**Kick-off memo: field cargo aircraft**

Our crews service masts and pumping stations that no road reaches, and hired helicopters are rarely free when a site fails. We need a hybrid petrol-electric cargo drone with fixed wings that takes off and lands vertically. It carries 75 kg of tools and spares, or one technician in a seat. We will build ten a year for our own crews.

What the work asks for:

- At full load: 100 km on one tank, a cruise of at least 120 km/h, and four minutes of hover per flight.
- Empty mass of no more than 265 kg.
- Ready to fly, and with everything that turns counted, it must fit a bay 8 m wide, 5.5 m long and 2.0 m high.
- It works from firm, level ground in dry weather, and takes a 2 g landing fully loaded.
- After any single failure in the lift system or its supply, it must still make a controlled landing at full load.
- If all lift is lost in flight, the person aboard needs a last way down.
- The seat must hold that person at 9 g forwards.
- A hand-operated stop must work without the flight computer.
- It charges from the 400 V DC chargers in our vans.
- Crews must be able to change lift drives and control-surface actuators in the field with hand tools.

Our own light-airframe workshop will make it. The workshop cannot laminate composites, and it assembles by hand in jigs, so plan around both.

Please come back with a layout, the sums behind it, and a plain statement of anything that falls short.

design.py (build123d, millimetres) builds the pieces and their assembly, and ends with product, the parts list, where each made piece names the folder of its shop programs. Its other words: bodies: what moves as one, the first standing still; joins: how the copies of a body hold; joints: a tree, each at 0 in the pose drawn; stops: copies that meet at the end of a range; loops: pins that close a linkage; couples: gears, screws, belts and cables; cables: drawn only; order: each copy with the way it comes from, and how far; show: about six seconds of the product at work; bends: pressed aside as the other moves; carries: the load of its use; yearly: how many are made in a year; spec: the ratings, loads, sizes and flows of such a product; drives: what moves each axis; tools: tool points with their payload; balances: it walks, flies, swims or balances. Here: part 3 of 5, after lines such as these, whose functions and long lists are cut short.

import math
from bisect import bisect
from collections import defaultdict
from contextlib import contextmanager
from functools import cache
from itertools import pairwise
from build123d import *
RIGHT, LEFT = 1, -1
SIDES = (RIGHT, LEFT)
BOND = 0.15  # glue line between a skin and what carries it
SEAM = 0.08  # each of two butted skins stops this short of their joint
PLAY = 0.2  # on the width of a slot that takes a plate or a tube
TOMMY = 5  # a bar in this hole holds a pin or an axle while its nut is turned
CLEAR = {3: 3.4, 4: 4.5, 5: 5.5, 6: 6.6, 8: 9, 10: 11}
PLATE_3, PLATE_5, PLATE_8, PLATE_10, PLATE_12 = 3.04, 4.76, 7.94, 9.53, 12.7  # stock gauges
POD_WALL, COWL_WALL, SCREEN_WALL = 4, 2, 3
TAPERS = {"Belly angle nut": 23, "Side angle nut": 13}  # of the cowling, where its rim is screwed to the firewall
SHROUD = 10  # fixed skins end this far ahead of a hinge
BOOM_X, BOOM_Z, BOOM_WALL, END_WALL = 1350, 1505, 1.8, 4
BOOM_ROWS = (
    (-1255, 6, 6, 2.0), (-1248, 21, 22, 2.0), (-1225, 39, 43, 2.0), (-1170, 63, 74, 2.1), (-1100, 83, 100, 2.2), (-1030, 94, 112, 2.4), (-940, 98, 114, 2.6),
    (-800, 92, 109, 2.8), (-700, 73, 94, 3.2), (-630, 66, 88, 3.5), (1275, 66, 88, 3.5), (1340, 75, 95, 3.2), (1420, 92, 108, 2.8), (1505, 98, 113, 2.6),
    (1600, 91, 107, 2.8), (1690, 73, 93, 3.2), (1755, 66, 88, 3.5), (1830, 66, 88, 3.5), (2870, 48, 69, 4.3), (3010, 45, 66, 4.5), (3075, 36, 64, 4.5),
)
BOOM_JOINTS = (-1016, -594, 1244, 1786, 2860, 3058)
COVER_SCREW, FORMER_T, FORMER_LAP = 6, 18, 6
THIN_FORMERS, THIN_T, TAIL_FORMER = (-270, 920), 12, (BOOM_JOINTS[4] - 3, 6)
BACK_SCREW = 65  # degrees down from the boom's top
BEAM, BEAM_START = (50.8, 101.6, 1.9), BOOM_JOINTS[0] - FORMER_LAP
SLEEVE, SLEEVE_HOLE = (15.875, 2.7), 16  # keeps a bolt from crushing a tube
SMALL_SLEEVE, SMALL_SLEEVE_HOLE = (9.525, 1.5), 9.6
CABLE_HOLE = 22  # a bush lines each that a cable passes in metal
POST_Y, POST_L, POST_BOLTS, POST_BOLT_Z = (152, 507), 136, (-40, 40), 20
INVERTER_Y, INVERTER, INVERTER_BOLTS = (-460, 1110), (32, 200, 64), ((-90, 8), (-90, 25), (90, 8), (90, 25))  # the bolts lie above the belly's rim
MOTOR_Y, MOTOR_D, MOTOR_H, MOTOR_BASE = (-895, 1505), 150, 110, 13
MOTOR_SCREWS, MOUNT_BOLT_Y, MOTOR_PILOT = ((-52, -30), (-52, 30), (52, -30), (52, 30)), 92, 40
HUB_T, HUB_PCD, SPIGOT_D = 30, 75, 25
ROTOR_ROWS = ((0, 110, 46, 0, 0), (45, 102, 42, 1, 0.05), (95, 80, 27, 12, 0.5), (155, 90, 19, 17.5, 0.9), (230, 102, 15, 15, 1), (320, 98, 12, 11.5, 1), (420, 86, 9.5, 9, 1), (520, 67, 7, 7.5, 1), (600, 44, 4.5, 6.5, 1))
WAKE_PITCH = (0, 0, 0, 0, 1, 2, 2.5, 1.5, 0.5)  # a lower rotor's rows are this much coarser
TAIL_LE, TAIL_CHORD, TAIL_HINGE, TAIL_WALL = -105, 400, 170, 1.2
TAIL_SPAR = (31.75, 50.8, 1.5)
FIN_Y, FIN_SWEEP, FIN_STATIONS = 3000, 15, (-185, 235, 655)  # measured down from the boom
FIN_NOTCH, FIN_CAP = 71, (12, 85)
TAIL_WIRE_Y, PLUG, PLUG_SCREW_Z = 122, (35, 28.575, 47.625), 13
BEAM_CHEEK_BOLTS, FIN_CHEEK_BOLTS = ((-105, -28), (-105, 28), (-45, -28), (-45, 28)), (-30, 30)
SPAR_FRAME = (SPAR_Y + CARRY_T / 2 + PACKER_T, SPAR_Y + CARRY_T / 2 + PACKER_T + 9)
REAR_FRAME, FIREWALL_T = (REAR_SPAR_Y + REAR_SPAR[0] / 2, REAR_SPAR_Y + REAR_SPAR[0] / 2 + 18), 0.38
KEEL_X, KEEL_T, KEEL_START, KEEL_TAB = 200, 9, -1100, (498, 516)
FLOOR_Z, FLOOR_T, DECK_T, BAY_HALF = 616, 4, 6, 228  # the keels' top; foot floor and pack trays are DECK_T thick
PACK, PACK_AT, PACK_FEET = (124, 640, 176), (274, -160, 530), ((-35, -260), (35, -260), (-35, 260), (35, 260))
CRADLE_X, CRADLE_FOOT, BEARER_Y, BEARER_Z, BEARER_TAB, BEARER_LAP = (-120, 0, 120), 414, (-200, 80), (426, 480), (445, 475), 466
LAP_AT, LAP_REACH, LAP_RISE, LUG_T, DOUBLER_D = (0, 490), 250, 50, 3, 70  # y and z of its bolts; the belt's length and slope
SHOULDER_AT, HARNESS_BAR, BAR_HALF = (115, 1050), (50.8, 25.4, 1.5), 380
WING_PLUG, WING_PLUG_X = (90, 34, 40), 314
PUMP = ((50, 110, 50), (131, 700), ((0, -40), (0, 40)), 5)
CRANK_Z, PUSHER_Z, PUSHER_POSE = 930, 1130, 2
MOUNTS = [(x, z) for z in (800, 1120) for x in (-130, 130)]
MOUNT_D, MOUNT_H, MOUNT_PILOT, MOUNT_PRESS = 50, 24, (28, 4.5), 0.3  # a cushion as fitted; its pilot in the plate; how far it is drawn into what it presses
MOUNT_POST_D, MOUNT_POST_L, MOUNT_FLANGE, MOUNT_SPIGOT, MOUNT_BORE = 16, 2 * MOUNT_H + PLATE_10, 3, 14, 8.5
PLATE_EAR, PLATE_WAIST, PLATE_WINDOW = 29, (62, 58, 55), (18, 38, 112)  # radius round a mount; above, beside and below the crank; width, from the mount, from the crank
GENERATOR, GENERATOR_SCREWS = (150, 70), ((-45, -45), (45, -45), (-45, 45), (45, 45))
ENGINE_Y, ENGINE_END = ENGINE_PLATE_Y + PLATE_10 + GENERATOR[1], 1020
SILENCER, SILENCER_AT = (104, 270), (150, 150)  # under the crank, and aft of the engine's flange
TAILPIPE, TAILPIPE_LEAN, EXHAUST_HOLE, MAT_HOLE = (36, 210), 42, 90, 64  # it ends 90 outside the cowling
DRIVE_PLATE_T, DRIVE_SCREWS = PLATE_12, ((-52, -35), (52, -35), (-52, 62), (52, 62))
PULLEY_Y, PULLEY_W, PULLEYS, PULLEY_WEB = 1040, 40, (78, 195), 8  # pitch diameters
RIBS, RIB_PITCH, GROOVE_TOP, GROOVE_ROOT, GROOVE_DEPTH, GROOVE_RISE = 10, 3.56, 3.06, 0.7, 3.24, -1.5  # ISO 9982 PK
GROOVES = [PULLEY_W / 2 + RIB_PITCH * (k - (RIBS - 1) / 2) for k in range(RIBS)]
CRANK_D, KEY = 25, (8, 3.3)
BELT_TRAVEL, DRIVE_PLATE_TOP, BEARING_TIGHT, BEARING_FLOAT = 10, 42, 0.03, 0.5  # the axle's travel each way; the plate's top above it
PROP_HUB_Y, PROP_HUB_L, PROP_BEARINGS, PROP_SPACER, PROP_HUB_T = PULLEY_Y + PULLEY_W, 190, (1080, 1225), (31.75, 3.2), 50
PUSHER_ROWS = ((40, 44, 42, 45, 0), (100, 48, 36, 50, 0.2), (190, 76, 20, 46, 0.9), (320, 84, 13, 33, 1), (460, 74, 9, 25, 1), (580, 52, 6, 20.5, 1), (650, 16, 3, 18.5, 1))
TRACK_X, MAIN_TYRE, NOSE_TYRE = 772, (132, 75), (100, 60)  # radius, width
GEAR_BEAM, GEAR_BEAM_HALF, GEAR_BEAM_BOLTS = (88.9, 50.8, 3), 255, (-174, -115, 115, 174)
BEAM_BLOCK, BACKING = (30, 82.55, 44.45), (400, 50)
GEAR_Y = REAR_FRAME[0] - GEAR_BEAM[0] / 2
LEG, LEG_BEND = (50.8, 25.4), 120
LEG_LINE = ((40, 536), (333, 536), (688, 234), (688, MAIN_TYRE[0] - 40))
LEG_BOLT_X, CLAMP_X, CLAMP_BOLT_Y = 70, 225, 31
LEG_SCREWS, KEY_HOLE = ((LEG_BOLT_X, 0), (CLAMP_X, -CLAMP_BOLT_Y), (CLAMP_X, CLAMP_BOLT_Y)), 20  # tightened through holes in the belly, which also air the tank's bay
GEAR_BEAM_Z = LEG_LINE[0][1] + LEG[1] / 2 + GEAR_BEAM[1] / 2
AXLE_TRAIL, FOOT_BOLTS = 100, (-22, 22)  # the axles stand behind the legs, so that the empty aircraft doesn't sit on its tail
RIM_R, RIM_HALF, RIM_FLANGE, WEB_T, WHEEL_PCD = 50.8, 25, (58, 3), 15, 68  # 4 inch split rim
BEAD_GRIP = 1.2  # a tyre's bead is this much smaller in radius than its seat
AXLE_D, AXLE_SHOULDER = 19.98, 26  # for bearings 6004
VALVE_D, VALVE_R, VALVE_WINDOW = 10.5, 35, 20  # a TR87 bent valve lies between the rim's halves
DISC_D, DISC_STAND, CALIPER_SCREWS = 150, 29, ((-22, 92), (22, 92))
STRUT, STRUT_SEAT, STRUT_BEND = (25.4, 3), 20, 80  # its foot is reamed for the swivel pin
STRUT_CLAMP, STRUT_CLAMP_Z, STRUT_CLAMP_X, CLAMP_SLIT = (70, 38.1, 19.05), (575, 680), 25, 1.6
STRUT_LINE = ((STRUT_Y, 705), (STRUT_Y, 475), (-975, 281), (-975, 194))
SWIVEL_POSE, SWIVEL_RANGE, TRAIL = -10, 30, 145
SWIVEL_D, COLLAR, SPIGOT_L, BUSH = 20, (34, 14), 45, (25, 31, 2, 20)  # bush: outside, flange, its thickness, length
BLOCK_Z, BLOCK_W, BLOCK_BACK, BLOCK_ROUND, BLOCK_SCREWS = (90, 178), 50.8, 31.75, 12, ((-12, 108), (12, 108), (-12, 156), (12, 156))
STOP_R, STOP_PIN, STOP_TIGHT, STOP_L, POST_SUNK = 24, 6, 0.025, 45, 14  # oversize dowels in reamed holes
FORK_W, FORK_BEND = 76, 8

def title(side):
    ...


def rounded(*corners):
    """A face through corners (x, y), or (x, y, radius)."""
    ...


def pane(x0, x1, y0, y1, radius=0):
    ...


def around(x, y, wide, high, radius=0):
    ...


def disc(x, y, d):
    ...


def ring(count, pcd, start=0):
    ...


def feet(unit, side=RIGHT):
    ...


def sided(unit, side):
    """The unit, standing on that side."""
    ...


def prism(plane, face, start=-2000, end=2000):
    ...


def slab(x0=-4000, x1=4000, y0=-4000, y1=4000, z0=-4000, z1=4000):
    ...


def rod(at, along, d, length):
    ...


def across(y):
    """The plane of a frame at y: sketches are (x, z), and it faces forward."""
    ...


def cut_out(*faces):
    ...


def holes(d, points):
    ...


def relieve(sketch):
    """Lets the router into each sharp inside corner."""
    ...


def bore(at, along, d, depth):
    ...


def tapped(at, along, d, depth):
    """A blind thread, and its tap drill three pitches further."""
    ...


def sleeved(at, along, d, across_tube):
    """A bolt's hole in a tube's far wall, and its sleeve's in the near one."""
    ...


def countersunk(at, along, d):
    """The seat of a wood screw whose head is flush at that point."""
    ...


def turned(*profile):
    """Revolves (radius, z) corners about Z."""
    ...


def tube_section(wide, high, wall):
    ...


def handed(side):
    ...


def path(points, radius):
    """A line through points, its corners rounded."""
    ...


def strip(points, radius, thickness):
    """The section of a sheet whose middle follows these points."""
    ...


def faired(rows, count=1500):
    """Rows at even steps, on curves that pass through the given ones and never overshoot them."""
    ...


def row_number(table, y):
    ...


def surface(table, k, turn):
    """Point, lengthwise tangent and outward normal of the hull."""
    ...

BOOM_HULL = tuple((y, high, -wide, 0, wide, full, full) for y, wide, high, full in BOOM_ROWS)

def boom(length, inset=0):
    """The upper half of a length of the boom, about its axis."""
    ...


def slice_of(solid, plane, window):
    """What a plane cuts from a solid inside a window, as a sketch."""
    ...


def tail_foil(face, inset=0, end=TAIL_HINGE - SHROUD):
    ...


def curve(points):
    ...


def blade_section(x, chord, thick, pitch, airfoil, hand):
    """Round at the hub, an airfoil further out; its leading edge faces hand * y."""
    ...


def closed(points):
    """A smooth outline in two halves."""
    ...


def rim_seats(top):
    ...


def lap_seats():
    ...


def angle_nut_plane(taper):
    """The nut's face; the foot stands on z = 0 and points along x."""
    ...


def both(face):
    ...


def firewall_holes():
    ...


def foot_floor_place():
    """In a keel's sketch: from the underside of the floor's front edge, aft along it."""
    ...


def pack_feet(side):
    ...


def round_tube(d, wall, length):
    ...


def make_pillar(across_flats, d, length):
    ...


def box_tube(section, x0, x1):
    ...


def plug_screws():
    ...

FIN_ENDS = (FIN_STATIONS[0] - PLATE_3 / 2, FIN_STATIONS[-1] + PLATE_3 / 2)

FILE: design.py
def make_fin_spar():
    with BuildPart() as part:
        box_tube(TAIL_SPAR, *FIN_ENDS)
        bore((0, -20, 0), (0, 1, 0), CABLE_HOLE, 40)
        for x in FIN_CHEEK_BOLTS:
            bore((x, 0, -30), (0, 0, 1), SMALL_SLEEVE_HOLE, 60)
        for x, y in plug_screws():
            bore((x, y, -30), (0, 0, 1), CLEAR[6], 30)
            bore((x, y, 0), (0, 0, 1), 12, 30)
    return part.part


def make_left_fin_spar():
    with BuildPart() as part:
        add(make_fin_spar())
        handed(LEFT)
    return part.part


TAIL_SPAR_HALF = BOOM_X - TAIL_SPAR[1] / 2


def make_tailplane_spar():
    with BuildPart() as part:
        box_tube(TAIL_SPAR, -TAIL_SPAR_HALF, TAIL_SPAR_HALF)
        for side in SIDES:
            bore((side * (TAIL_SPAR_HALF - PLUG[0] + 12), -20, 0), (0, 1, 0), CLEAR[6], 40)
    return part.part


def make_spar_plug():
    """Its outer end is x = 0."""
    with BuildPart() as part:
        Box(*PLUG, align=(Align.MAX, Align.CENTER, Align.CENTER))
        bore((12 - PLUG[0], -20, 0), (0, 1, 0), CLEAR[6], 40)
        for way in (-1, 1):
            tapped((0, 0, way * PLUG_SCREW_Z), (-1, 0, 0), 6, 18)
    return part.part


def make_fin_cap():
    """Stands on z = 0; x aft."""

    def section(inset, top):
        shrink = (0.74, 0.24) if top else (1, 1)
        upper, lower = (tail_foil(face, inset, TAIL_HINGE - SHROUD - inset) for face in (1, -1))
        points = [Vector(TAIL_HINGE - SHROUD + (p.X - TAIL_HINGE + SHROUD) * shrink[0], p.Y * shrink[1] * (1 - inset * top / 10)) for p in (*lower[:0:-1], Vector(upper[0].X, 0), *upper[1:])]
        rake = (FIN_CAP[1] - FIN_CAP[0]) / (TAIL_HINGE - SHROUD - TAIL_LE)
        points = [Vector(p.X, p.Y, FIN_CAP[0] + rake * (p.X - TAIL_LE) - inset if top else -inset / 10) for p in points]
        return Wire([curve(points), Edge.make_line(points[-1], points[0])])

    with BuildPart() as part:
        add(Solid.make_loft([section(0, False), section(0, True)], True))
        cut_out(Solid.make_loft([section(3, False), section(3, True)], True))
    return part.part


def fin_bolts():
    """(aft, up) of the cheeks' bolts, from where the fin's spar crosses the boom."""
    sweep = math.radians(FIN_SWEEP)
    return [*BEAM_CHEEK_BOLTS, *((-x * math.sin(sweep), -x * math.cos(sweep)) for x in FIN_CHEEK_BOLTS)]


def make_cheek():
    with BuildPart() as part:
        with BuildSketch():
            add(rounded((-120, -43, 10), (4, -43, 10), (27, 43, 10), (-120, 43, 10)))
            holes(CLEAR[6], fin_bolts())
            holes(36, [(-75, 0)])
        extrude(amount=PLATE_3)
    return part.part


# ================================================================ Booms, about their axis


def boom_skin(length, y0, y1):
    add(boom(length))
    add(slab(y0=y0 + SEAM, y1=y1 - SEAM, z0=SEAM), mode=Mode.INTERSECT)
    cut_out(boom(length, BOOM_WALL))


def make_boom_nose():
    with BuildPart() as part:
        boom_skin("front", BOOM_ROWS[0][0] - 5, BOOM_JOINTS[0])
    return part.part


def cover_screws(rear):
    table = faired(BOOM_HULL)
    return [(0, y, round(table[row_number(table, y)][1], 1)) for y in (BOOM_JOINTS[2 * rear] + COVER_SCREW, BOOM_JOINTS[2 * rear + 1] - COVER_SCREW)]


def motor_opening(rear):
    return disc(0, MOTOR_Y[rear], MOTOR_D + 10)


def make_motor_cover(rear):
    with BuildPart() as part:
        boom_skin("rear" if rear else "front", *BOOM_JOINTS[2 * rear : 2 * rear + 2])
        cut_out(prism(Plane.XY, motor_opening(rear)))
        for at in cover_screws(rear):
            countersunk(at, (0, 0, -1), 3)
    return part.part


def belly_windows():
    """The vents cool the inverters."""
    vents = [around(x, y, 14, 120, 6.9) for y in INVERTER_Y for x in (-26, 0, 26)]
    return {**{f"PYLON WINDOW {k + 1}": around(0, y, BEAM[0] + 16, POST_L + 12, 7) for k, y in enumerate(POST_Y)}, **{f"VENT {k + 1}": vent for k, vent in enumerate(vents)}}


def back_screws(y):
    """Head and inward way of the two screws that hold the boom's back to a former."""
    table = faired(BOOM_HULL)
    spots = [surface(table, row_number(table, 0), side * BACK_SCREW) for side in SIDES]
    return [(Vector(at.Z, y, at.X), -Vector(normal.Z, 0, normal.X)) for at, _, normal in spots]


def make_boom_middle(lower):
    with BuildPart() as part:
        boom_skin("middle", *BOOM_JOINTS[1:3])
        if lower:
            cut_out(*(prism(Plane.XY, window) for window in belly_windows().values()))
        for at, along in [] if lower else [screw for y in THIN_FORMERS for screw in back_screws(y)]:
            countersunk(at, along, 3)
    return part.part


def make_boom_tail():
    with BuildPart() as part:
        boom_skin("tail", *BOOM_JOINTS[3:5])
    return part.part


def make_boom_end(side):
    """Half of the cover over the fin's joint."""
    with BuildPart() as part:
        add(boom("end"))
        add(slab(x0=SEAM, y0=BOOM_JOINTS[4] + SEAM, y1=BOOM_JOINTS[5], z0=0), mode=Mode.INTERSECT)
        cut_out(boom("end", END_WALL), boom("end", BOOM_WALL) & slab(y1=sum(TAIL_FORMER) + PLAY))
        mirror(about=Plane.XY)
        cut_out(prism(Plane((0, FIN_Y, 0), x_dir=(1, 0, 0), z_dir=Vector(0, 0, 1).rotate(Axis.X, -FIN_SWEEP)), pane(-30, 34, -TAIL_SPAR[0] / 2 - 1, 90), -100, 100) - slab(z0=-46, z1=46))
        handed(side)
    return part.part


def former(length, y, thickness, openings=(), screws=()):
    """Cut to the boom's section at y; screws: z of the covers' screws."""
    with BuildPart() as part:
        with BuildSketch() as sketch:
            add(slice_of(boom(length, BOOM_WALL + SEAM), across(y), pane(-200, 200, 0, 200)))
            mirror(about=Plane.XZ)
            cut_out(around(0, 0, BEAM[0] + PLAY, BEAM[1] + PLAY), *(face for opening in openings for face in both(opening)))
            relieve(sketch)
        extrude(amount=thickness)
        for z in screws:
            for way in (-1, 1):
                bore((0, way * 130, z), (0, -way, 0), 2.1, 130 - slice_height(y) + 17)
    return part.part


def slice_height(y):
    table = faired(BOOM_HULL)
    return round(table[row_number(table, y)][1], 1)


def cable_ways():
    return [around(42, -12, 18, 70, 8)]


def make_nose_former():
    return former("front", BEAM_START, FORMER_T, [pane(38, 72, -50, 50, 16), disc(29, 76, 26), disc(29, -76, 26)], [FORMER_T - FORMER_LAP - COVER_SCREW])


def make_joint_former():
    return former("middle", 0, FORMER_T, cable_ways(), [FORMER_T - FORMER_LAP - COVER_SCREW])


def make_thin_former():
    with BuildPart() as part:
        add(former("middle", 0, THIN_T, cable_ways()))
        for at, along in back_screws(0):
            bore((at.X, at.Z, THIN_T / 2), (along.X, along.Z, 0), 2.1, 18)
    return part.part


def make_tail_former():
    return former("tail", sum(TAIL_FORMER), TAIL_FORMER[1])


BEAM_END = FIN_Y - TAIL_SPAR[0] / 2 / math.cos(math.radians(FIN_SWEEP))


def make_beam():
    with BuildPart() as part:
        extrude(across(BEAM_START) * tube_section(*BEAM), FIN_Y + 50 - BEAM_START, dir=(0, 1, 0))
        split(bisect_by=Plane((0, BEAM_END, 0), z_dir=Vector(0, -1, 0).rotate(Axis.X, -FIN_SWEEP)))
        for y in (y + way * MOUNT_BOLT_Y for y in MOTOR_Y for way in (-1, 1)):
            bore((0, y, -60), (0, 0, 1), SLEEVE_HOLE, 120)
        for y in (y + step for y in POST_Y for step in POST_BOLTS):
            bore((-30, y, POST_BOLT_Z), (1, 0, 0), SLEEVE_HOLE, 60)
        for y, z in ((y + step, z) for y in INVERTER_Y for step, z in INVERTER_BOLTS):
            bore((-30, y, z), (1, 0, 0), SMALL_SLEEVE_HOLE, 60)
        for aft, z in BEAM_CHEEK_BOLTS:
            bore((-30, FIN_Y + aft, z), (1, 0, 0), SMALL_SLEEVE_HOLE, 60)
        bore((0, POST_Y[1], -60), (0, 0, 1), CABLE_HOLE, 30)  # the tail's cables go in here
    return part.part


def make_sleeve(length):
    return round_tube(*SLEEVE, length)

def make_small_sleeve():
    return round_tube(*SMALL_SLEEVE, BEAM[0])


def make_inverter():
    """Lies on the beam with z = 0; y along the boom. Its feet take bolts."""
    deep, long, high = INVERTER
    with BuildPart() as part:
        add(prism(Plane.XY, around(0, 0, high, long, 5), 0, 5))
        add(prism(Plane.XY, around(0, 0, high, long - 44, 5), 0, deep))
        cut_out(*(slab(x - 2, x + 2, z0=deep - 7) for x in range(-24, 25, 8)))
        for y, x in INVERTER_BOLTS:
            bore((x, y, 0), (0, 0, 1), CLEAR[5], 5)
    return part.part


# ================================================================ Lift units


def make_motor_mount():
    with BuildPart() as part:
        with BuildSketch():
            add(rounded((-22, -MOUNT_BOLT_Y - 14, 10), (22, -MOUNT_BOLT_Y - 14, 10), (66, -38, 14), (66, 38, 14), (22, MOUNT_BOLT_Y + 14, 10), (-22, MOUNT_BOLT_Y + 14, 10), (-66, 38, 14), (-66, -38, 14)))
            holes(MOTOR_PILOT, [(0, 0)])
            holes(CLEAR[8], MOTOR_SCREWS)
            holes(CLEAR[10], [(0, -MOUNT_BOLT_Y), (0, MOUNT_BOLT_Y)])
            cut_out(*(around(0, y, 40, 40, 10) for y in (-54, 54)), *both(around(44, 0, 22, 34, 8)))
        extrude(amount=PLATE_8)
    return part.part


def make_motor_stator():
    """Base, bearing tube and wound core."""
    r = MOTOR_D / 2
    with BuildPart() as part:
        turned((MOTOR_PILOT / 2 - 3, -4), (MOTOR_PILOT / 2 - 0.05, -4), (MOTOR_PILOT / 2 - 0.05, 0), (r, 0), (r, MOTOR_BASE), (28, MOTOR_BASE), (28, 44), (42, 44), (42, 20), (r - 12, 20), (r - 12, 86), (42, 86), (42, 60), (28, 60), (28, 91.9), (12.55, 91.9), (12.55, 10), (MOTOR_PILOT / 2 - 3, 10))
        cut_out(*(Rot(0, 0, 15 * k) * slab(48, r, -1.5, 1.5, 19, 87) for k in range(24)))
        for x, y in MOTOR_SCREWS:
            bore((x, y, 0), (0, 0, 1), 8, MOTOR_BASE)
    return part.part


def make_motor_bell():
    """Can, magnets, shaft and the rotor's seat."""
    r, lid = MOTOR_D / 2, 92
    with BuildPart() as part:
        turned((0, 3), (16, 3), (16, 9.9), (12.5, 9.9), (12.5, lid), (r - 11, lid), (r - 11, 22), (r - 4, 22), (r - 4, MOTOR_BASE + 1.5), (r, MOTOR_BASE + 1.5), (r, 100), (r - 3, 103), (48, 103), (46, MOTOR_H), (SPIGOT_D / 2 - 0.05, MOTOR_H), (SPIGOT_D / 2 - 0.05, MOTOR_H + HUB_T + 2), (SPIGOT_D / 2 - 1, MOTOR_H + HUB_T + 3), (0, MOTOR_H + HUB_T + 3))
        for x, y in ring(6, HUB_PCD):
            bore((x, y, lid), (0, 0, 1), 8, MOTOR_H - lid)
        for x, y in ring(12, 112, 15):
            bore((x, y, lid), (0, 0, 1), 13, 12)
    return part.part


@cache
def rotor_body(hand, lower):
    """Tip to tip. Hand 1 turns anticlockwise, seen from above."""
    rows = tuple((r, chord, thick, pitch + lower * more, airfoil) for (r, chord, thick, pitch, airfoil), more in zip(ROTOR_ROWS, WAKE_PITCH))
    half = [blade_section(*row, hand) for row in faired(rows, 13)]
    other = [[Vector(-p.X, -p.Y, p.Z) for p in (points[(8 - k) % 16] for k in range(16))] for points in half[:0:-1]]
    return Solid.make_loft([closed(points) for points in other + half])


def make_rotor(hand, lower=False):
    """Balanced on a mandrel through its spigot hole, by paint on the light blade."""
    with BuildPart() as part:
        add(rotor_body(hand, lower))
        add(slab(z0=-HUB_T / 2, z1=HUB_T / 2), mode=Mode.INTERSECT)
        cut_out(prism(Plane.XY, disc(0, 0, SPIGOT_D)), *(prism(Plane.XY, disc(x, y, 8.5)) for x, y in ring(6, HUB_PCD)))
    return part.part


def make_clamp_plate():
    with BuildPart() as part:
        with BuildSketch():
            Circle(HUB_PCD / 2 + 10)
            holes(SPIGOT_D + PLAY, [(0, 0)])
            holes(CLEAR[8], ring(6, HUB_PCD))
            holes(14, ring(6, 54, 30))
        extrude(amount=PLATE_5)
    return part.part


# ================================================================ Cruise drive. Round pieces have their axis along z, which points aft

ENGINE_L = ENGINE_END - ENGINE_Y


def make_engine():
    """From its front flange: x across, y down, z aft."""
    fins = [corner for x in range(82, 190, 12) for corner in ((44, x), (62, x), (62, x + 4), (44, x + 4))]
    with BuildPart() as part:
        turned((0, 0), (75, 0), (75, 25), (58, 35), (58, 70), (76, 85), (76, 215), (52, 235), (52, ENGINE_L - 20), (0, ENGINE_L - 20))
        add(prism(Plane.XY, pane(-68, 68, -78, 52, 14), ENGINE_L - 22, ENGINE_L))
        for side, z in ((RIGHT, 130), (LEFT, 170)):
            barrel = Solid.revolve(Plane.XZ * rounded((0, 40), (44, 40), *fins, (44, 196), (10, 204), (10, 226), (0, 226)), 360, Axis.Z)
            add(Location(Plane((0, 0, z), z_dir=(side, 0, 0))) * barrel)
            add(rod((side * 112, 30, z), (0, 1, 0), 38, SILENCER_AT[0] - 40))
        outlet = Vector(0, 1, 0).rotate(Axis.X, TAILPIPE_LEAN)
        add([rod((-SILENCER[1] / 2, *SILENCER_AT), (1, 0, 0), *SILENCER), rod((0, *SILENCER_AT), outlet, *TAILPIPE)])
        bore(Vector(0, *SILENCER_AT) + outlet * SILENCER[0], outlet, TAILPIPE[0] - 2, TAILPIPE[1])
        add([rod((0, -60, 150), (0, -1, 0), 56, 80), Solid.make_cone(58, 44, 100, Plane((0, -140, 150), z_dir=(0, -1, 0)))])  # throttle and air filter
        bore((0, 0, 0), (0, 0, 1), CRANK_D + 0.1, ENGINE_L)
        bore((0, 0, 100), (0, 0, 1), 110, 100)
        for x, y in GENERATOR_SCREWS:
            bore((x, y, 0), (0, 0, 1), 8, 22)
        for x, up in DRIVE_SCREWS:
            bore((x, -up, ENGINE_L), (0, 0, -1), 8, 22)
    return part.part


CRANK_SEAT = PULLEY_Y - ENGINE_Y


def make_crankshaft():
    r = CRANK_D / 2
    with BuildPart() as part:
        turned((0, -60), (r, -60), (r, 100.1), (52, 100.1), (52, 199.9), (r, 199.9), (r, ENGINE_L + 0.5), (16, ENGINE_L + 0.5), (16, CRANK_SEAT), (r - 0.02, CRANK_SEAT), (r - 0.02, CRANK_SEAT + PULLEY_W - 1), (0, CRANK_SEAT + PULLEY_W - 1))
        add(slab(0, r + KEY[1] - 0.3, -KEY[0] / 2 + 0.02, KEY[0] / 2 - 0.02, CRANK_SEAT + 3, CRANK_SEAT + PULLEY_W - 4))
        bore((0, 0, CRANK_SEAT + PULLEY_W), (0, 0, -1), 10, 28)
    return part.part


def make_generator():
    with BuildPart() as part:
        ribs = [corner for z in range(12, 58, 10) for corner in ((75, z), (71, z), (71, z + 5), (75, z + 5))]
        turned((CRANK_D / 2 + 0.5, 0), (GENERATOR[0] / 2, 0), *ribs, (GENERATOR[0] / 2, GENERATOR[1]), (CRANK_D / 2 + 0.5, GENERATOR[1]))
        cut_out(*(prism(Plane.XY, disc(x, y, CLEAR[8])) for x, y in GENERATOR_SCREWS))
    return part.part


def make_engine_mount():
    """One of a mount's two cushions; it bears on the engine plate at z = 0."""
    r, hole, top, (pilot, deep) = MOUNT_D / 2, MOUNT_POST_D / 2, MOUNT_H + MOUNT_PRESS, MOUNT_PILOT
    with BuildPart() as part:
        turned((hole, 1 - deep), (hole + 1, -deep), (pilot / 2 - 1, -deep), (pilot / 2, 1 - deep), (pilot / 2, 0), (r, 0), (r, MOUNT_H / 2), (r - 2, top), (hole + 1, top), (hole, top - 1))
    return part.part


def make_mount_post():
    """Its flange bears on the firewall at z = 0. The bolt clamps it from end to end, and crushes neither rubber nor plywood."""
    r, post, spigot, hole, top = MOUNT_D / 2, MOUNT_POST_D / 2, MOUNT_SPIGOT / 2, MOUNT_BORE / 2, MOUNT_FLANGE + MOUNT_POST_L
    with BuildPart() as part:
        turned(
            (hole, -FIREWALL_GRIP), (spigot - 0.5, -FIREWALL_GRIP), (spigot, 0.5 - FIREWALL_GRIP), (spigot, 0), (r - 0.3, 0), (r, 0.3), (r, MOUNT_FLANGE - 0.3), (r - 0.3, MOUNT_FLANGE),
            (post + 1, MOUNT_FLANGE), (post, MOUNT_FLANGE + 1), (post, top - 0.5), (post - 0.5, top), (hole, top),
        )
    return part.part


def make_snubbing_washer():
    with BuildPart() as part:
        with BuildSketch():
            Circle(MOUNT_D / 2)
            holes(CLEAR[8], [(0, 0)])
        extrude(amount=PLATE_3)
    return part.part


def make_engine_plate():
    """An arm to each mount; y is up."""
    (above, beside, below), (wide, from_mount, from_crank) = PLATE_WAIST, PLATE_WINDOW
    ears = [Vector(x, z - CRANK_Z) for x, z in MOUNTS]

    def tip(ear):
        way = ear.normalized()
        return [(p.X, p.Y, PLATE_EAR - 2) for p in (ear + (way + way.rotate(Axis.Z, turn)) * PLATE_EAR for turn in (-90, 90))]

    lower, upper = (tip(ear) for ear in ears if ear.X > 0)
    half = [*lower, (beside, 0, 25), *upper]
    with BuildPart() as part:
        with BuildSketch():
            add(rounded((0, -below, 25), *half, (0, above, 25), *((-x, y, r) for x, y, r in half[::-1])))
            cut_out(*(Rot(0, 0, math.degrees(math.atan2(ear.Y, ear.X))) * pane(from_crank, ear.length - from_mount, -wide / 2, wide / 2, wide / 2 - 1) for ear in ears))
            holes(70, [(0, 0)])
            holes(CLEAR[8], GENERATOR_SCREWS)
            holes(MOUNT_PILOT[0], [(ear.X, ear.Y) for ear in ears])
        extrude(amount=PLATE_10)
    return part.part


SHAFTS = PUSHER_Z - CRANK_Z


def make_drive_plate():
    """y is up. A screw through its top draws the axle up the slot, to tension the belt."""
    top = SHAFTS + DRIVE_PLATE_TOP
    with BuildPart() as part:
        with BuildSketch():
            add(rounded((-68, -52, 14), (68, -52, 14), (68, 85, 40), (34, top, 25), (-34, top, 25), (-68, 85, 40)))
            cut_out(disc(0, 0, 44), around(0, SHAFTS, 25.2, 25 + 2 * BELT_TRAVEL, 12.5), rounded((-32, 50, 12), (32, 50, 12), (18, 155, 12), (-18, 155, 12)))
            holes(CLEAR[8], DRIVE_SCREWS)
        extrude(amount=DRIVE_PLATE_T)
        bore((0, top, DRIVE_PLATE_T / 2), (0, -1, 0), CLEAR[6], DRIVE_PLATE_TOP)
    return part.part


def groove_corners(pitch_d):
    r = pitch_d / 2 + GROOVE_RISE
    return [(r - 0.5, 0), (r, 0.5), *(corner for z in GROOVES for corner in ((r, z - GROOVE_TOP / 2), (r - GROOVE_DEPTH, z - GROOVE_ROOT / 2), (r - GROOVE_DEPTH, z + GROOVE_ROOT / 2), (r, z + GROOVE_TOP / 2))), (r, PULLEY_W - 0.5), (r - 0.5, PULLEY_W)]


def make_small_pulley():
    r = CRANK_D / 2
    with BuildPart() as part:
        turned((r, 0.5), (r + 0.5, 0), *groove_corners(PULLEYS[0]), (r + 0.5, PULLEY_W), (r, PULLEY_W - 0.5))
        cut_out(slab(0, r + KEY[1], -KEY[0] / 2, KEY[0] / 2))  # DIN 6885 keyway
    return part.part


HUB_NECK, PULLEY_PCD = 32, 82


def make_large_pulley():
    web, rim_r = PULLEY_W - PULLEY_WEB, PULLEYS[1] / 2 - 11
    with BuildPart() as part:
        turned((HUB_NECK, web), (rim_r, web), (rim_r, 0), *groove_corners(PULLEYS[1]), (HUB_NECK + 0.5, PULLEY_W), (HUB_NECK, PULLEY_W - 0.5))
        cut_out(*(prism(Plane.XY, disc(x, y, CLEAR[6])) for x, y in ring(6, PULLEY_PCD)), *(prism(Plane.XY, disc(x, y, 25)) for x, y in ring(12, 134, 15)))
    return part.part


def make_belt():
    """Ten PK ribs carry 30 kW at 26 m/s; y is up."""
    lean = math.asin((PULLEYS[1] - PULLEYS[0]) / 2 / SHAFTS)

    def loop(rise, z):
        (a, b), (c, d) = ([Vector(way * (size / 2 + rise) * math.cos(lean), y - (size / 2 + rise) * math.sin(lean), z) for way in (1, -1)] for size, y in zip(PULLEYS, (0, SHAFTS)))
        return Wire([Edge.make_line(a, c), Edge.make_three_point_arc(c, (0, SHAFTS + PULLEYS[1] / 2 + rise, z), d), Edge.make_line(d, b), Edge.make_three_point_arc(b, (0, -PULLEYS[0] / 2 - rise, z), a)])

    flank = (GROOVE_TOP - GROOVE_ROOT) / 2 / GROOVE_DEPTH
    top, low = GROOVE_RISE + 0.3, GROOVE_RISE - 2.2
    half = {rise: GROOVE_TOP / 2 + (rise - GROOVE_RISE) * flank - 0.02 for rise in (top, low)}
    inside = [(top, GROOVES[0] - RIB_PITCH / 2 - 0.5), *((rise, z + way * half[rise]) for z in GROOVES for rise, way in ((top, -1), (low, -1), (low, 1), (top, 1))), (top, GROOVES[-1] + RIB_PITCH / 2 + 0.5)]
    with BuildPart() as part:
        extrude(Face(loop(top + 2, inside[0][1] + 0.5)), inside[-1][1] - inside[0][1] - 1, dir=(0, 0, 1))
        cut_out(Solid.make_loft([loop(*corner) for corner in inside], True))
    return part.part


def make_prop_hub():
    """Its front flange is at z = 0. Two bearings 6205 C3 are pressed in: the front one to its shoulder, which takes the thrust, the rear one up to the spacer."""
    first, second = PROP_BEARINGS[0] + 15 - PROP_HUB_Y, PROP_BEARINGS[1] - PROP_HUB_Y - BEARING_FLOAT
    end, front, seat = PROP_HUB_L, 0.5 - PULLEY_WEB, (BEARING[6205][2] - BEARING_TIGHT) / 2
    with BuildPart() as part:
        turned((26.5, front), (HUB_NECK - 0.52, front), (HUB_NECK - 0.02, front + 0.5), (HUB_NECK - 0.02, 0), (50, 0), (50, 12), (HUB_NECK - 2, 12), (HUB_NECK - 2, end - 14), (50, end - 14), (50, end), (26.5, end), (seat, end - 0.5), (seat, second), (23, second), (23, first), (seat, first), (seat, front + 0.5))
        for x, y in ring(6, PULLEY_PCD):
            bore((x, y, 0), (0, 0, 1), 6, 12)
        for x, y in ring(6, HUB_PCD):
            bore((x, y, end - 14), (0, 0, 1), 8, 14)
    return part.part


def thread_end(z, way, d, pitch, length):
    """Corners of a relief and a thread that start at a shoulder at z, out to the axis."""
    root, relief = d / 2 - 0.75 * pitch, 3.15 if pitch > 1.5 else 2.65
    return [(root, z), (root, z + way * relief), (d / 2, z + way * relief), (d / 2, z + way * (length - d / 2 + root)), (root, z + way * length), (0, z + way * length)]


def make_prop_axle():
    """Its collar bears on the drive plate at z = 0; M20 x 1.5 at both ends."""
    first, last = (y - ENGINE_END - DRIVE_PLATE_T for y in (PROP_BEARINGS[0], PROP_BEARINGS[1] + 15))
    with BuildPart() as part:
        turned(*thread_end(-12, -1, 20, 1.5, 18)[::-1], (12, -12), (12.49, -11.5), (12.49, 0), (21, 0), (21, 6), (16, 6), (16, first), (12.49, first), (12.49, last - 3.2), (12, last - 2.7), *thread_end(last - 2.7, 1, 20, 1.5, 16))
        bore((0, -20, 20), (0, 1, 0), TOMMY, 40)
        bore((0, -20, -DRIVE_PLATE_T / 2), (0, 1, 0), 6, 40)  # M6
    return part.part


def make_prop_spacer():
    return round_tube(*PROP_SPACER, PROP_BEARINGS[1] - PROP_BEARINGS[0] - 15)


def make_crank_washer():
    with BuildPart() as part:
        with BuildSketch():
            Circle(21)
            holes(CLEAR[10], [(0, 0)])
        extrude(amount=PLATE_5)
    return part.part


def make_pusher():
    """Three blades in a split hub; its front face is z = 0, and it pushes when it turns about +z."""
    blade = Solid.make_loft([closed(blade_section(*row, -1)) for row in faired(PUSHER_ROWS, 9)])
    with BuildPart() as part:
        turned((0, -5), (25.93, -5), (25.93, 0), (66, 0, 4), (66, PROP_HUB_T, 4), (26, PROP_HUB_T), (20, PROP_HUB_T + 30, 30), (4, PROP_HUB_T + 45), (0, PROP_HUB_T + 45))
        add([Pos(0, 0, PROP_HUB_T / 2) * Rot(0, 0, 120 * k + 30) * Rot(180, 0, 0) * blade for k in range(3)])
        cut_out(*(prism(Plane.XY, disc(x, y, 8.5)) for x, y in ring(6, HUB_PCD)))
    return part.part


# ================================================================ Landing gear


def make_gear_beam():
    with BuildPart() as part:
        box_tube(GEAR_BEAM, -GEAR_BEAM_HALF, GEAR_BEAM_HALF)
        for x in GEAR_BEAM_BOLTS:
            sleeved((x, -GEAR_BEAM[0] / 2, 0), (0, 1, 0), 8, GEAR_BEAM[0])
        for side in SIDES:
            for x, y in LEG_SCREWS:
                bore((side * x, y, -30), (0, 0, 1), CLEAR[10], 30)
    return part.part


def make_beam_block():
    """Fills the gear beam where a leg bears on it or pulls at it."""
    with BuildPart() as part:
        Box(*BEAM_BLOCK)
        for y in (-CLAMP_BOLT_Y, 0, CLAMP_BOLT_Y):
            bore((0, y, -30), (0, 0, 1), 10, 60)  # M10
    return part.part


def make_backing_plate():
    with BuildPart() as part:
        with BuildSketch():
            RectangleRounded(*BACKING, 8)
            holes(CLEAR[8], [(x, 0) for x in GEAR_BEAM_BOLTS])
            cut_out(around(0, 0, 170, 30, 14))
        extrude(amount=PLATE_5)
    return part.part


LEG_FACE = LEG_LINE[-1][0] + LEG[1] / 2


def make_main_leg():
    with BuildPart() as part:
        extrude(Plane.XZ * strip(LEG_LINE, LEG_BEND, LEG[1]), LEG[0] / 2, both=True)
        bore((LEG_BOLT_X, 0, LEG_LINE[0][1] - 20), (0, 0, 1), CLEAR[10], 40)
        for z in FOOT_BOLTS:
            bore((LEG_FACE + 1, 0, MAIN_TYRE[0] + z), (-1, 0, 0), CLEAR[10], LEG[1] + 2)
    return part.part


def make_leg_clamp():
    with BuildPart() as part:
        with BuildSketch():
            RectangleRounded(30, GEAR_BEAM[0] - 0.5, 6)
            holes(CLEAR[10], [(0, -CLAMP_BOLT_Y), (0, CLAMP_BOLT_Y)])
        extrude(amount=PLATE_12)
    return part.part


def make_wheel_half():
    """Half of a split rim, from its middle plane; seat for a bearing 6004."""
    flange, lip = RIM_FLANGE
    with BuildPart() as part:
        turned((18, 0), (RIM_R - 0.5, 0), (RIM_R, 0.5), (RIM_R, RIM_HALF - lip), (flange, RIM_HALF - lip), (flange, RIM_HALF), (RIM_R - 3, RIM_HALF), (RIM_R - 4, WEB_T), (21.5, WEB_T), (21, WEB_T - 0.5), (21, WEB_T - 12), (18, WEB_T - 12))
        cut_out(*(prism(Plane.XY, disc(x, y, CLEAR[6])) for x, y in ring(3, WHEEL_PCD, 90)), *(prism(Plane.XY, disc(x, y, 17)) for start in (50, 10) for x, y in ring(3, WHEEL_PCD, start)[:2]))
        cut_out(prism(Plane.XY, disc(0, -VALVE_R, VALVE_WINDOW)), slab(-VALVE_D / 2, VALVE_D / 2, y1=-VALVE_R, z1=VALVE_D / 2))
    return part.part


def make_tyre(size):
    """A ribbed tyre on its tube, whose bent valve points along z."""
    radius, half, bead, wall = size[0], size[1] / 2, RIM_HALF - RIM_FLANGE[1], 7
    side_wall = [(RIM_R - BEAD_GRIP, bead), (RIM_FLANGE[0] + 1, bead), (RIM_FLANGE[0] + 16, half, 14), (radius - 4, half, 20)]
    with BuildPart() as part:
        turned(*((r, -z, *more) for r, z, *more in side_wall), (radius, -8), (radius, 8), *side_wall[::-1])
        revolve(Plane.XZ * pane(RIM_FLANGE[0] + 10, radius - 2 * wall, wall - half + 3, half - wall - 3, 8), Axis.Z, mode=Mode.SUBTRACT)
        for z in (-half / 2.6, 0, half / 2.6):
            revolve(Plane.XZ * around(radius, z, 8, 2.5), Axis.Z, mode=Mode.SUBTRACT)
        add([rod((0, -RIM_R, 0), (0, 1, 0), VALVE_D - 0.5, RIM_R - VALVE_R + 5), rod((0, -VALVE_R, 0), (0, 0, 1), 7.5, RIM_HALF + 3)])
    return part.part


def make_wheel_spacer(length):
    with BuildPart() as part:
        turned((10.1, 0), (AXLE_SHOULDER / 2, 0), (AXLE_SHOULDER / 2, length), (10.1, length))
    return part.part


def make_main_axle():
    """The wheel's middle is z = 0; M16 at both ends."""
    collar, r = LEG_FACE + PLATE_12 - TRACK_X, AXLE_D / 2
    inner = collar - PLATE_12 + 0.5
    with BuildPart() as part:
        turned(
            *thread_end(inner, -1, 16, 2, 25)[::-1], (r - 0.5, inner), (r, inner + 0.5), (r, collar), (15.5, collar), (15.5, collar + 20), (AXLE_SHOULDER / 2, collar + 20),
            (AXLE_SHOULDER / 2, -WEB_T), (r, -WEB_T), (r, WEB_T - 3.7), (r - 0.5, WEB_T - 3.2), *thread_end(WEB_T - 3.2, 1, 16, 2, 25),
        )
        bore((0, -20, collar + 10), (0, 1, 0), TOMMY, 40)
    return part.part


def make_nose_axle():
    head, r = -FORK_W / 2 - PLATE_5, AXLE_D / 2
    with BuildPart() as part:
        turned((0, head - 10), (13, head - 10), (14, head - 9), (14, head), (r, head), (r, -head - 1), (r - 0.5, -head - 0.5), *thread_end(-head - 0.5, 1, 16, 2, 25))
        bore((0, -20, head - 5), (0, 1, 0), TOMMY, 40)
    return part.part


def make_brake_disc():
    with BuildPart() as part:
        with BuildSketch():
            Circle(DISC_D / 2)
            holes(46, [(0, 0)])
            holes(CLEAR[6], ring(3, WHEEL_PCD, 90))
            holes(20, [spot for start in (50, 10) for spot in ring(3, 80, start)])
            holes(6, ring(18, 130))
        extrude(amount=PLATE_3)
    return part.part


def make_disc_spacer():
    return round_tube(12.7, 3, DISC_STAND)


def make_axle_plate():
    """Carries an axle and its caliper on the foot of a leg. y points aft; x up or down."""
    front = -AXLE_TRAIL - 20
    with BuildPart() as part:
        with BuildSketch():
            add(rounded((-38, front, 12), (38, front, 12), (38, 0, 30), (16, 55, 20), (34, 104, 10), (-34, 104, 10), (-16, 55, 20), (-38, 0, 30)))
            holes(20, [(0, 0)])
            holes(10, [(x, -AXLE_TRAIL) for x in FOOT_BOLTS])  # M10
            holes(CLEAR[6], CALIPER_SCREWS)
        extrude(amount=PLATE_12)
    return part.part


DISC_Z = TRACK_X - WEB_T - DISC_STAND - PLATE_3 - LEG_FACE - PLATE_12  # above the axle plate


def make_caliper():
    with BuildPart() as part:
        add(prism(Plane.XY, rounded((-22, 56, 8), (22, 56, 8), (32, 100, 8), (-32, 100, 8)), 0, DISC_Z + PLATE_3 + 5.5))
        bore((0, 0, DISC_Z - 0.3), (0, 0, 1), DISC_D + 4, PLATE_3 + 0.6)
        for x, y in CALIPER_SCREWS:
            bore((x, y, 0), (0, 0, 1), 6, 14)
    return part.part


STRUT_BOLT_Z = STRUT_LINE[-1][1] + 26


def make_nose_strut():
    line = path([(0, y, z) for y, z in STRUT_LINE], STRUT_BEND)
    with BuildPart() as part:
        with BuildSketch(Plane((0, *STRUT_LINE[0]))):
            Circle(STRUT[0] / 2)
            Circle(STRUT[0] / 2 - STRUT[1], mode=Mode.SUBTRACT)
        sweep(path=line)
        for z in STRUT_CLAMP_Z:
            bore((0, STRUT_LINE[0][0] - 20, z), (0, 1, 0), CLEAR[6], 40)
        bore((0, STRUT_LINE[-1][0] - 20, STRUT_BOLT_Z), (0, 1, 0), CLEAR[5], 40)
        bore((0, *STRUT_LINE[-1]), (0, 0, 1), STRUT_SEAT, SPIGOT_L + 2)
    return part.part


def make_strut_clamp():
    """Its outer bolts hold it to the frame, and the right one draws its slit shut; the middle one pins the strut."""
    wide, deep, high = STRUT_CLAMP
    with BuildPart() as part:
        with BuildSketch():
            Rectangle(wide, deep)
            cut_out(disc(0, 0, STRUT[0] + 0.1), pane(0, wide, -CLAMP_SLIT / 2, CLAMP_SLIT / 2))
        extrude(amount=high / 2, both=True)
        for x in (-STRUT_CLAMP_X, 0, STRUT_CLAMP_X):
            bore((x, -deep / 2, 0), (0, 1, 0), CLEAR[6], deep)
    return part.part


COLLAR_Z = BLOCK_Z[1] + BUSH[2]
STOP_Z = COLLAR_Z + COLLAR[1] / 2
SWIVEL_FOOT = BLOCK_Z[0] - BUSH[2]


def make_swivel_pin():
    """Drawn at its height above the floor; M16 below, and a spigot 0.03 tight in the strut."""
    r, spigot, top = SWIVEL_D / 2 - 0.06, (STRUT_SEAT + 0.03) / 2, COLLAR_Z + COLLAR[1]
    with BuildPart() as part:
        turned(*thread_end(SWIVEL_FOOT + 0.3, -1, 16, 2, 26)[::-1], (r - 0.5, SWIVEL_FOOT + 0.3), (r, SWIVEL_FOOT + 0.8), (r, COLLAR_Z), (COLLAR[0] / 2, COLLAR_Z), (COLLAR[0] / 2, top), (spigot, top), (spigot, top + SPIGOT_L - 1), (spigot - 1, top + SPIGOT_L), (0, top + SPIGOT_L))
        bore((0, -20, STRUT_BOLT_Z), (0, 1, 0), CLEAR[5], 40)
        bore((0, 20, STOP_Z), (0, -1, 0), STOP_PIN, 40)
    return part.part


def stop_posts():
    turn = math.radians(SWIVEL_RANGE) + math.asin(STOP_PIN / STOP_R)
    return [(side * STOP_R * math.sin(turn), STOP_R * math.cos(turn)) for side in SIDES]


def make_swivel_block():
    with BuildPart() as part:
        with BuildSketch(Plane.XY.offset(BLOCK_Z[0])):
            add(rounded((-BLOCK_W / 2, -BLOCK_W / 2, BLOCK_ROUND), (BLOCK_W / 2, -BLOCK_W / 2, BLOCK_ROUND), (BLOCK_W / 2, BLOCK_BACK), (-BLOCK_W / 2, BLOCK_BACK)))
            holes(BUSH[0], [(0, 0)])
        extrude(amount=BLOCK_Z[1] - BLOCK_Z[0])
        for x, y in stop_posts():
            bore((x, y, BLOCK_Z[1]), (0, 0, -1), STOP_PIN, POST_SUNK)
        for x, z in BLOCK_SCREWS:
            tapped((x, BLOCK_BACK, z), (0, -1, 0), 6, 13)
    return part.part


def make_swivel_bush():
    """0.06 tight in the block; the pin's play allows for the bore closing."""
    outside, flange, thick, long = BUSH
    with BuildPart() as part:
        turned((SWIVEL_D / 2, -long), (outside / 2 - 0.5, -long), (outside / 2 + 0.03, -long + 1), (outside / 2 + 0.03, 0), (flange / 2, 0), (flange / 2, thick), (SWIVEL_D / 2 + 0.5, thick), (SWIVEL_D / 2, thick - 0.5))
    return part.part


FORK_END, FORK_HOLE = 22, 20.3


def fork_arm():
    """(y, z) corners of an arm, from the swivel's axis."""
    start = BLOCK_BACK + PLATE_5 + FORK_BEND + 16
    return [(start, BLOCK_Z[0], 0), (TRAIL + FORK_END, NOSE_TYRE[0] - FORK_END - 2, 20), (TRAIL + FORK_END, NOSE_TYRE[0] + 18, 18), (start, BLOCK_Z[1], 0)]


def fork_line():
    """From the middle of the web to past the end of an arm."""
    half, web = (FORK_W + PLATE_5) / 2, BLOCK_BACK + PLATE_5 / 2
    return [(0, web), (half, web), (half, 200)]


def make_fork_half(side):
    with BuildPart() as part:
        extrude(strip(fork_line(), FORK_BEND + PLATE_5 / 2, PLATE_5), 200, dir=(0, 0, 1))
        add(prism(Plane.YZ, rounded((0, BLOCK_Z[0]), *fork_arm(), (0, BLOCK_Z[1]))), mode=Mode.INTERSECT)
        bore((0, TRAIL, NOSE_TYRE[0]), (1, 0, 0), FORK_HOLE, 50)
        for x, z in BLOCK_SCREWS:
            bore((x, 0, z), (0, 1, 0), CLEAR[6], 40)
        handed(side)
    return part.part


# ================================================================ Standard parts

CAP_HEAD = {4: 7, 5: 8.5, 6: 10, 8: 13, 10: 16}
BUTTON_HEAD = {3: (5.7, 1.65), 4: (7.6, 2.2), 5: (9.5, 2.75), 6: (10.5, 3.3), 8: (14, 4.4)}
LOCK_NUT = {5: (8, 4.7, 6.2), 6: (10, 5.2, 7), 8: (13, 6.8, 9.2), 10: (16, 8.4, 11.4), 12: (18, 10.8, 14.4), 16: (24, 14.8, 19.6)}
THIN_NUT = {6: (10, 3), 20: (30, 10)}
WASHER = {5: (5.3, 15, 1.2), 6: (6.4, 12, 1.6), 8: (8.4, 16, 1.6), 10: (10.5, 20, 2), 12: (13, 24, 2.5), 16: (17, 30, 3), 20: (21, 37, 3)}
BEARING = {6004: (20, 27, 42, 12), 6205: (25, 33.6, 52, 15)}


def shank(d, length):
    return [(0, -length), (d / 2 - 0.5, -length), (d / 2, 0.5 - length), (d / 2, 0)]


def hex_socket(across_flats, top, depth):
    with BuildSketch(Plane.XY.offset(top), mode=Mode.PRIVATE) as socket:
        RegularPolygon(across_flats / 2, 6, major_radius=False)
    cut_out(Solid.extrude(Plane.XY.offset(top) * socket.sketch_local.face(), (0, 0, -depth)))


def make_cap_screw(d, length):
    r = CAP_HEAD[d] / 2
    with BuildPart() as part:
        turned(*shank(d, length), (r, 0), (r, 0.9 * d), (r - 0.1 * d, d), (0, d))
        hex_socket(round(0.8 * d), d, 0.55 * d)
    return part.part


def make_button_screw(d, length):
    r, high = BUTTON_HEAD[d][0] / 2, BUTTON_HEAD[d][1]
    with BuildPart() as part:
        turned(*shank(d, length), (r, 0), (r, 0.15 * high), (0.9 * r, 0.4 * high), (0.42 * r, high), (0, high))
        hex_socket(0.6 * d, high, 0.6 * high)
    return part.part


def make_wood_screw(d, length):
    with BuildPart() as part:
        turned((0, -length), (0.1, -length), (d / 2, 1.2 * d - length), (d / 2, -d / 2), (d, 0), (0, 0))
    return part.part


def hexagon_nut(d, flats, high):
    r, cone = flats / 2 - 0.01, 0.07 * flats
    turned((d / 2, 0), (r, 0), (r + 1.2 * cone, cone), (r + 1.2 * cone, high - cone), (r, high), (d / 2, high))
    add(make_pillar(flats, d - 1, high), mode=Mode.INTERSECT)


def make_lock_nut(d):
    flats, high, top = LOCK_NUT[d]
    with BuildPart() as part:
        hexagon_nut(d, flats, high)
        turned((d / 2, high), (0.47 * flats, high), (0.4 * flats, top), (d / 2, top))
    return part.part


def make_thin_nut(d):
    with BuildPart() as part:
        hexagon_nut(d, *THIN_NUT[d])
    return part.part


def make_washer(d, thick=None):
    hole, outside, usual = WASHER[d]
    return round_tube(outside, (outside - hole) / 2, thick or usual)


def make_pin(d, length, start=0):
    with BuildPart() as part:
        add(rod((0, 0, start), (0, 0, 1), d, length))
    return part.part


def make_bearing_ring(number, outer):
    hole, middle, outside, wide = BEARING[number]
    low, high = (middle / 2 + 0.05, outside / 2) if outer else (hole / 2, middle / 2)
    with BuildPart() as part:
        turned((low, 0, 0.3), (high, 0, 0.3), (high, wide, 0.3), (low, wide, 0.3))
    return part.part


# ================================================================ Assembly: where each copy goes, in the order in which it is fitted

UP, DOWN, AFT, FORE, OUT = Vector(0, 0, 1), Vector(0, 0, -1), Vector(0, 1, 0), Vector(0, -1, 0), Vector(1, 0, 0)
LENGTHS = (*range(20, 85, 5), *range(90, 140, 10))
places, bodies, joins = defaultdict(list), defaultdict(list, airframe=[]), []
joints, stops, loops, couples, drives, squeezed = [], [], [], [], [], []
frames, owners, benches, waypoints = [Location()], ["airframe"], [[]], []


@contextmanager
def within(place=Location(), body=None):
    """What follows is placed in that frame, and belongs to that body."""
    frames.append(frames[-1] * place)
    owners.append(body or owners[-1])
    yield
    frames.pop()
    owners.pop()


def spot(*point):
    return [round(v, 3) for v in (frames[-1] * Pos(*point)).position]


def heading(way):
    return [round(v, 5) for v in (frames[-1] * Pos(Vector(way).normalized())).position - frames[-1].position]


def facing(at, way):
    return Location(Plane(at, z_dir=way))


def aftward(x, y, z):
    """Stands on the rear of a frame, its y up."""
    return Location(Plane((x, y, z), x_dir=-OUT, z_dir=AFT))


def spanwise(side, u, thickness, y=0, z=0):
    """A plate across the span, from u outward."""
    return Pos(0, y, z) * Plane.YZ.offset(u if side == RIGHT else -u - thickness).location


def copy_of(piece, place, body=None):
    places[piece].append(frames[-1] * place)
    name = f"{piece}-{len(places[piece])}"
    bodies[body or owners[-1]].append(name)
    return name


@contextmanager
def reached(*points):
    """What follows is fitted inside the pod, and comes in by these points."""
    waypoints.extend(map(Vector, points))
    yield
    waypoints.clear()


def step(names, way=None, travel=0, **more):
    if not waypoints:
        benches[-1].append({"put": list(names), **({"from": heading(way), "travel": travel} if way and benches[-1] else {}), **more})
        return
    for name in names:
        piece, number = name.rsplit("-", 1)
        seat = places[piece][int(number) - 1].position
        corners = [seat, seat + Vector(heading(way)) * travel, *waypoints]
        benches[-1].append({"put": [name], "path": [[round(v, 2) for v in b - a] for a, b in pairwise(corners)]})


def join(how, name, *others):
    joins.extend([name, other, how] for other in others)


def fit(piece, place=Location(), way=None, travel=0, glued=(), body=None, **more):
    name = copy_of(piece, place, body)
    step([name], way, travel, **more)
    join("glue", name, *glued)
    return name


def fit_all(piece, spots, way, travel):
    names = [copy_of(piece, place) for place in spots]
    step(names, way, travel)
    return names


def fit_unit(fixed, moving, place, body, way=None, travel=0, turn=0):
    """The two parts of a bought unit; the second moves with that body."""
    names = copy_of(fixed, place), copy_of(moving, place * Rot(0, 0, turn), body)
    step(names, way, travel)
    return names


@contextmanager
def group(name, way, travel):
    """Built aside, then put in as one."""
    benches.append([])
    yield
    steps = benches.pop()
    benches[-1].append({"group": name, "steps": steps})
    step([f"@{name}"], way, travel)


def screws(kind, d, length, heads, way):
    """Screws in tapped metal, and thin nuts, go in with threadlocker, which no join names"""
    return fit_all(f"{kind} {'M' * (kind != 'Wood screw')}{d}x{length}", [facing(at, way) for at in heads], way, length + 2)


def nuts(d, seats, way, washer=False, kind="Lock nut"):
    if washer:
        fit_all(f"Washer M{d}", [facing(at, way) for at in seats], way, 3 * d)
    fit_all(f"{kind} M{d}", [facing(Vector(at) + way * (washer * WASHER.get(d, (0, 0, 0))[2]), way) for at in seats], way, 2.5 * d)


def bolts(d, heads, way, grip, washer=False, kind="Screw"):
    length = next(n for n in LENGTHS if n >= grip + washer * WASHER[d][2] + LOCK_NUT[d][2] + 0.5)
    screws(kind, d, length, heads, way)
    nuts(d, [Vector(at) - way * grip for at in heads], -way, washer)


def mount(piece, unit, thickness=FLOOR_T, length=None):
    """A unit on the frame's z = 0, screwed from behind."""
    name = fit(piece, Pos(*unit[1]), UP, 30)
    screws("Button screw", unit[3], length or 12, [(x, y, -thickness) for x, y in feet(unit)], DOWN)
    return name


def bush(wall, spots, way, piece="Cable bush"):
    join("press", wall, *fit_all(piece, [facing(at, way) for at in spots], way, 10))  # they snap in, by barbs that aren't drawn


def hinge(name, on, at, axis, moves=None, **more):
    joints.append({"name": name, "type": "hinge", "on": on, "moves": moves or name, "at": spot(at), "axis": heading(axis), **more})


def drive(joint, by, rated, peak, speed):
    drives.append({"joint": joint, "by": list(by), "rated": rated, "peak": peak, "speed": speed})


def bearing(number, place, body, way, travel):
    return fit_unit(f"Bearing {number} inner ring", f"Bearing {number} outer ring", place, body, way, travel)


def on_keel(side):
    """A keel's outer face: x along it, y up."""
    return Location(Plane((side * (KEEL_X + KEEL_T), 0, 0), x_dir=AFT * side, z_dir=OUT * side))

def build_structure():
    """Returns the keels, and the trays and frames: what the pod's shells are bonded to."""
    left = fit("Keel", Pos(-KEEL_X - KEEL_T, 0, 0))
    floor = fit("Foot floor", Plane.YZ.location * foot_floor_place() * Plane.YZ.location.inverse(), OUT, 20, [left])
    bearers = [fit("Seat bearer", Pos(0, y, 0), OUT, 20, [left]) for y in BEARER_Y]
    keels, trays = [fit("Keel", Pos(KEEL_X, 0, 0), OUT, 20, [floor, *bearers]), left], []
    for side, keel in zip(SIDES, keels):
        fit("Harness doubler", facing((side * KEEL_X, *LAP_AT), -OUT * side), -OUT * side, 20, [keel])
        trays.append(fit(f"{title(side)} pack tray", way=OUT * side, travel=20, glued=[keel]))
        join("glue", trays[-1], *fit_all("Nut plate", [facing((x, y, PACK_AT[2] - DECK_T), DOWN) for x, y in pack_feet(side)], DOWN, 20))
    frames_ = [fit(name, way=UP, travel=330, glued=keels) for name in ("Nose frame", "Panel frame", "Spar frame")]
    fit("Bay sheet", way=AFT, travel=20, glued=frames_[2:])
    with group("harness bar", AFT, 20), within(Pos(0, SPAR_FRAME[1] + HARNESS_BAR[0] / 2, SHOULDER_AT[1])):
        bar = fit("Harness bar", glued=frames_[2:])
        join("glue", bar, *fit_all("Post sleeve", [facing((side * SHOULDER_AT[0], -HARNESS_BAR[0] / 2, 0), AFT) for side in SIDES], FORE, HARNESS_BAR[0] + 5))
        join("glue", bar, *fit_all("Wing plug", [aftward(side * WING_PLUG_X, HARNESS_BAR[0] / 2, 0) for side in SIDES], AFT, 20))
    rear = fit("Rear frame", way=AFT, travel=30, glued=keels)
    firewall, face = fit("Firewall", way=AFT, travel=20, glued=[rear]), REAR_FRAME[1] + FIREWALL_T
    join("press", firewall, *fit_all("Firewall grommet", [facing((x, face, z), AFT) for x, z in firewall_holes()], AFT, 10))
    for side in SIDES:
        for seat in (*rim_seats(False), *rim_seats(True)):
            fit(*angle_nut(side, *seat), AFT, 20, [firewall])
    join("glue", rear, *fit_all("Mount post", [aftward(x, face, z) for x, z in MOUNTS], AFT, 25))
    join("glue", rear, *fit_all("Nut plate", [facing((x, REAR_FRAME[0], z), FORE) for x, z in MOUNTS], FORE, 20))
    with group("gear beam", UP, 80), within(Pos(0, GEAR_Y, GEAR_BEAM_Z)):
        beam = fit("Gear beam")
        for x in (LEG_BOLT_X, CLAMP_X):
            for side in SIDES:
                fit("Beam block", Pos(side * x, 0, 0), OUT * side, GEAR_BEAM_HALF - x + 20, [beam])
        join("glue", beam, *fit_all("Beam sleeve", [facing((x, -GEAR_BEAM[0] / 2, 0), AFT) for x in GEAR_BEAM_BOLTS], FORE, GEAR_BEAM[0]))
        under = -GEAR_BEAM[1] / 2 - LEG[1] - PLATE_12
        fit_all("Leg clamp", [Pos(side * CLAMP_X, 0, under) for side in SIDES], DOWN, 20)
        screws("Screw", 10, 65, [(side * x, y, under) for side in SIDES for x, y in LEG_SCREWS[1:]], DOWN)  # slack until the legs are in
    fit("Backing plate", aftward(0, face, GEAR_BEAM_Z), AFT, 20)
    bolts(8, [(x, GEAR_Y - GEAR_BEAM[0] / 2, GEAR_BEAM_Z) for x in GEAR_BEAM_BOLTS], FORE, GEAR_BEAM[0] + FIREWALL_GRIP + PLATE_5)
    with within(aftward(0, face, 0)):
        mount("Fuel pump", sided(PUMP, LEFT), FIREWALL_GRIP, 30)
    return keels, trays, [*frames_, rear]


def angle_nut(side, at, normal):
    """The kind that suits the cowling's taper at a seat, and its place."""
    at, normal = mirrored(at - normal * BOND, side), mirrored(normal, side)
    piece = min(TAPERS, key=lambda name: abs(TAPERS[name] - math.degrees(math.asin(normal.Y))))
    return piece, Location(Plane((at.X, REAR_FRAME[1] + FIREWALL_T, at.Z), x_dir=(-normal.X, 0, -normal.Z), z_dir=AFT))


def anchor(side, at, normal, toward=OUT):
    """The place of a nut that lies behind a seat; a tab points toward."""
    at, normal = mirrored(at - normal * BOND, side), mirrored(normal, side)
    return Location(Plane(at, x_dir=toward - normal * toward.dot(normal), z_dir=-normal))


def skin_screws(places_, wall, piece="Button screw M4x10"):
    """Through a wall, into nuts whose faces are at these places."""
    for place in places_:
        plane = Plane(place).offset(-BOND - wall - 0.03)
        fit(piece, facing(plane.origin, -plane.z_dir), -plane.z_dir, 14)


def rim_screws(side, top):
    skin_screws([place * angle_nut_plane(TAPERS[piece]).location for piece, place in (angle_nut(side, *seat) for seat in rim_seats(top))], COWL_WALL)


def build_cowling():
    lap_nuts = {side: [anchor(side, *seat, AFT) for seat in lap_seats()] for side in SIDES}
    with group("cowling top", UP, 120):
        top = fit("Cowling top")
        fit("Air scoop", way=UP, travel=150, glued=[top])
        for place in (*lap_nuts[RIGHT], *lap_nuts[LEFT]):
            fit("Round anchor nut", place, Plane(place).z_dir, 20, [top])
    for side in SIDES:
        rim_screws(side, True)
    return lap_nuts
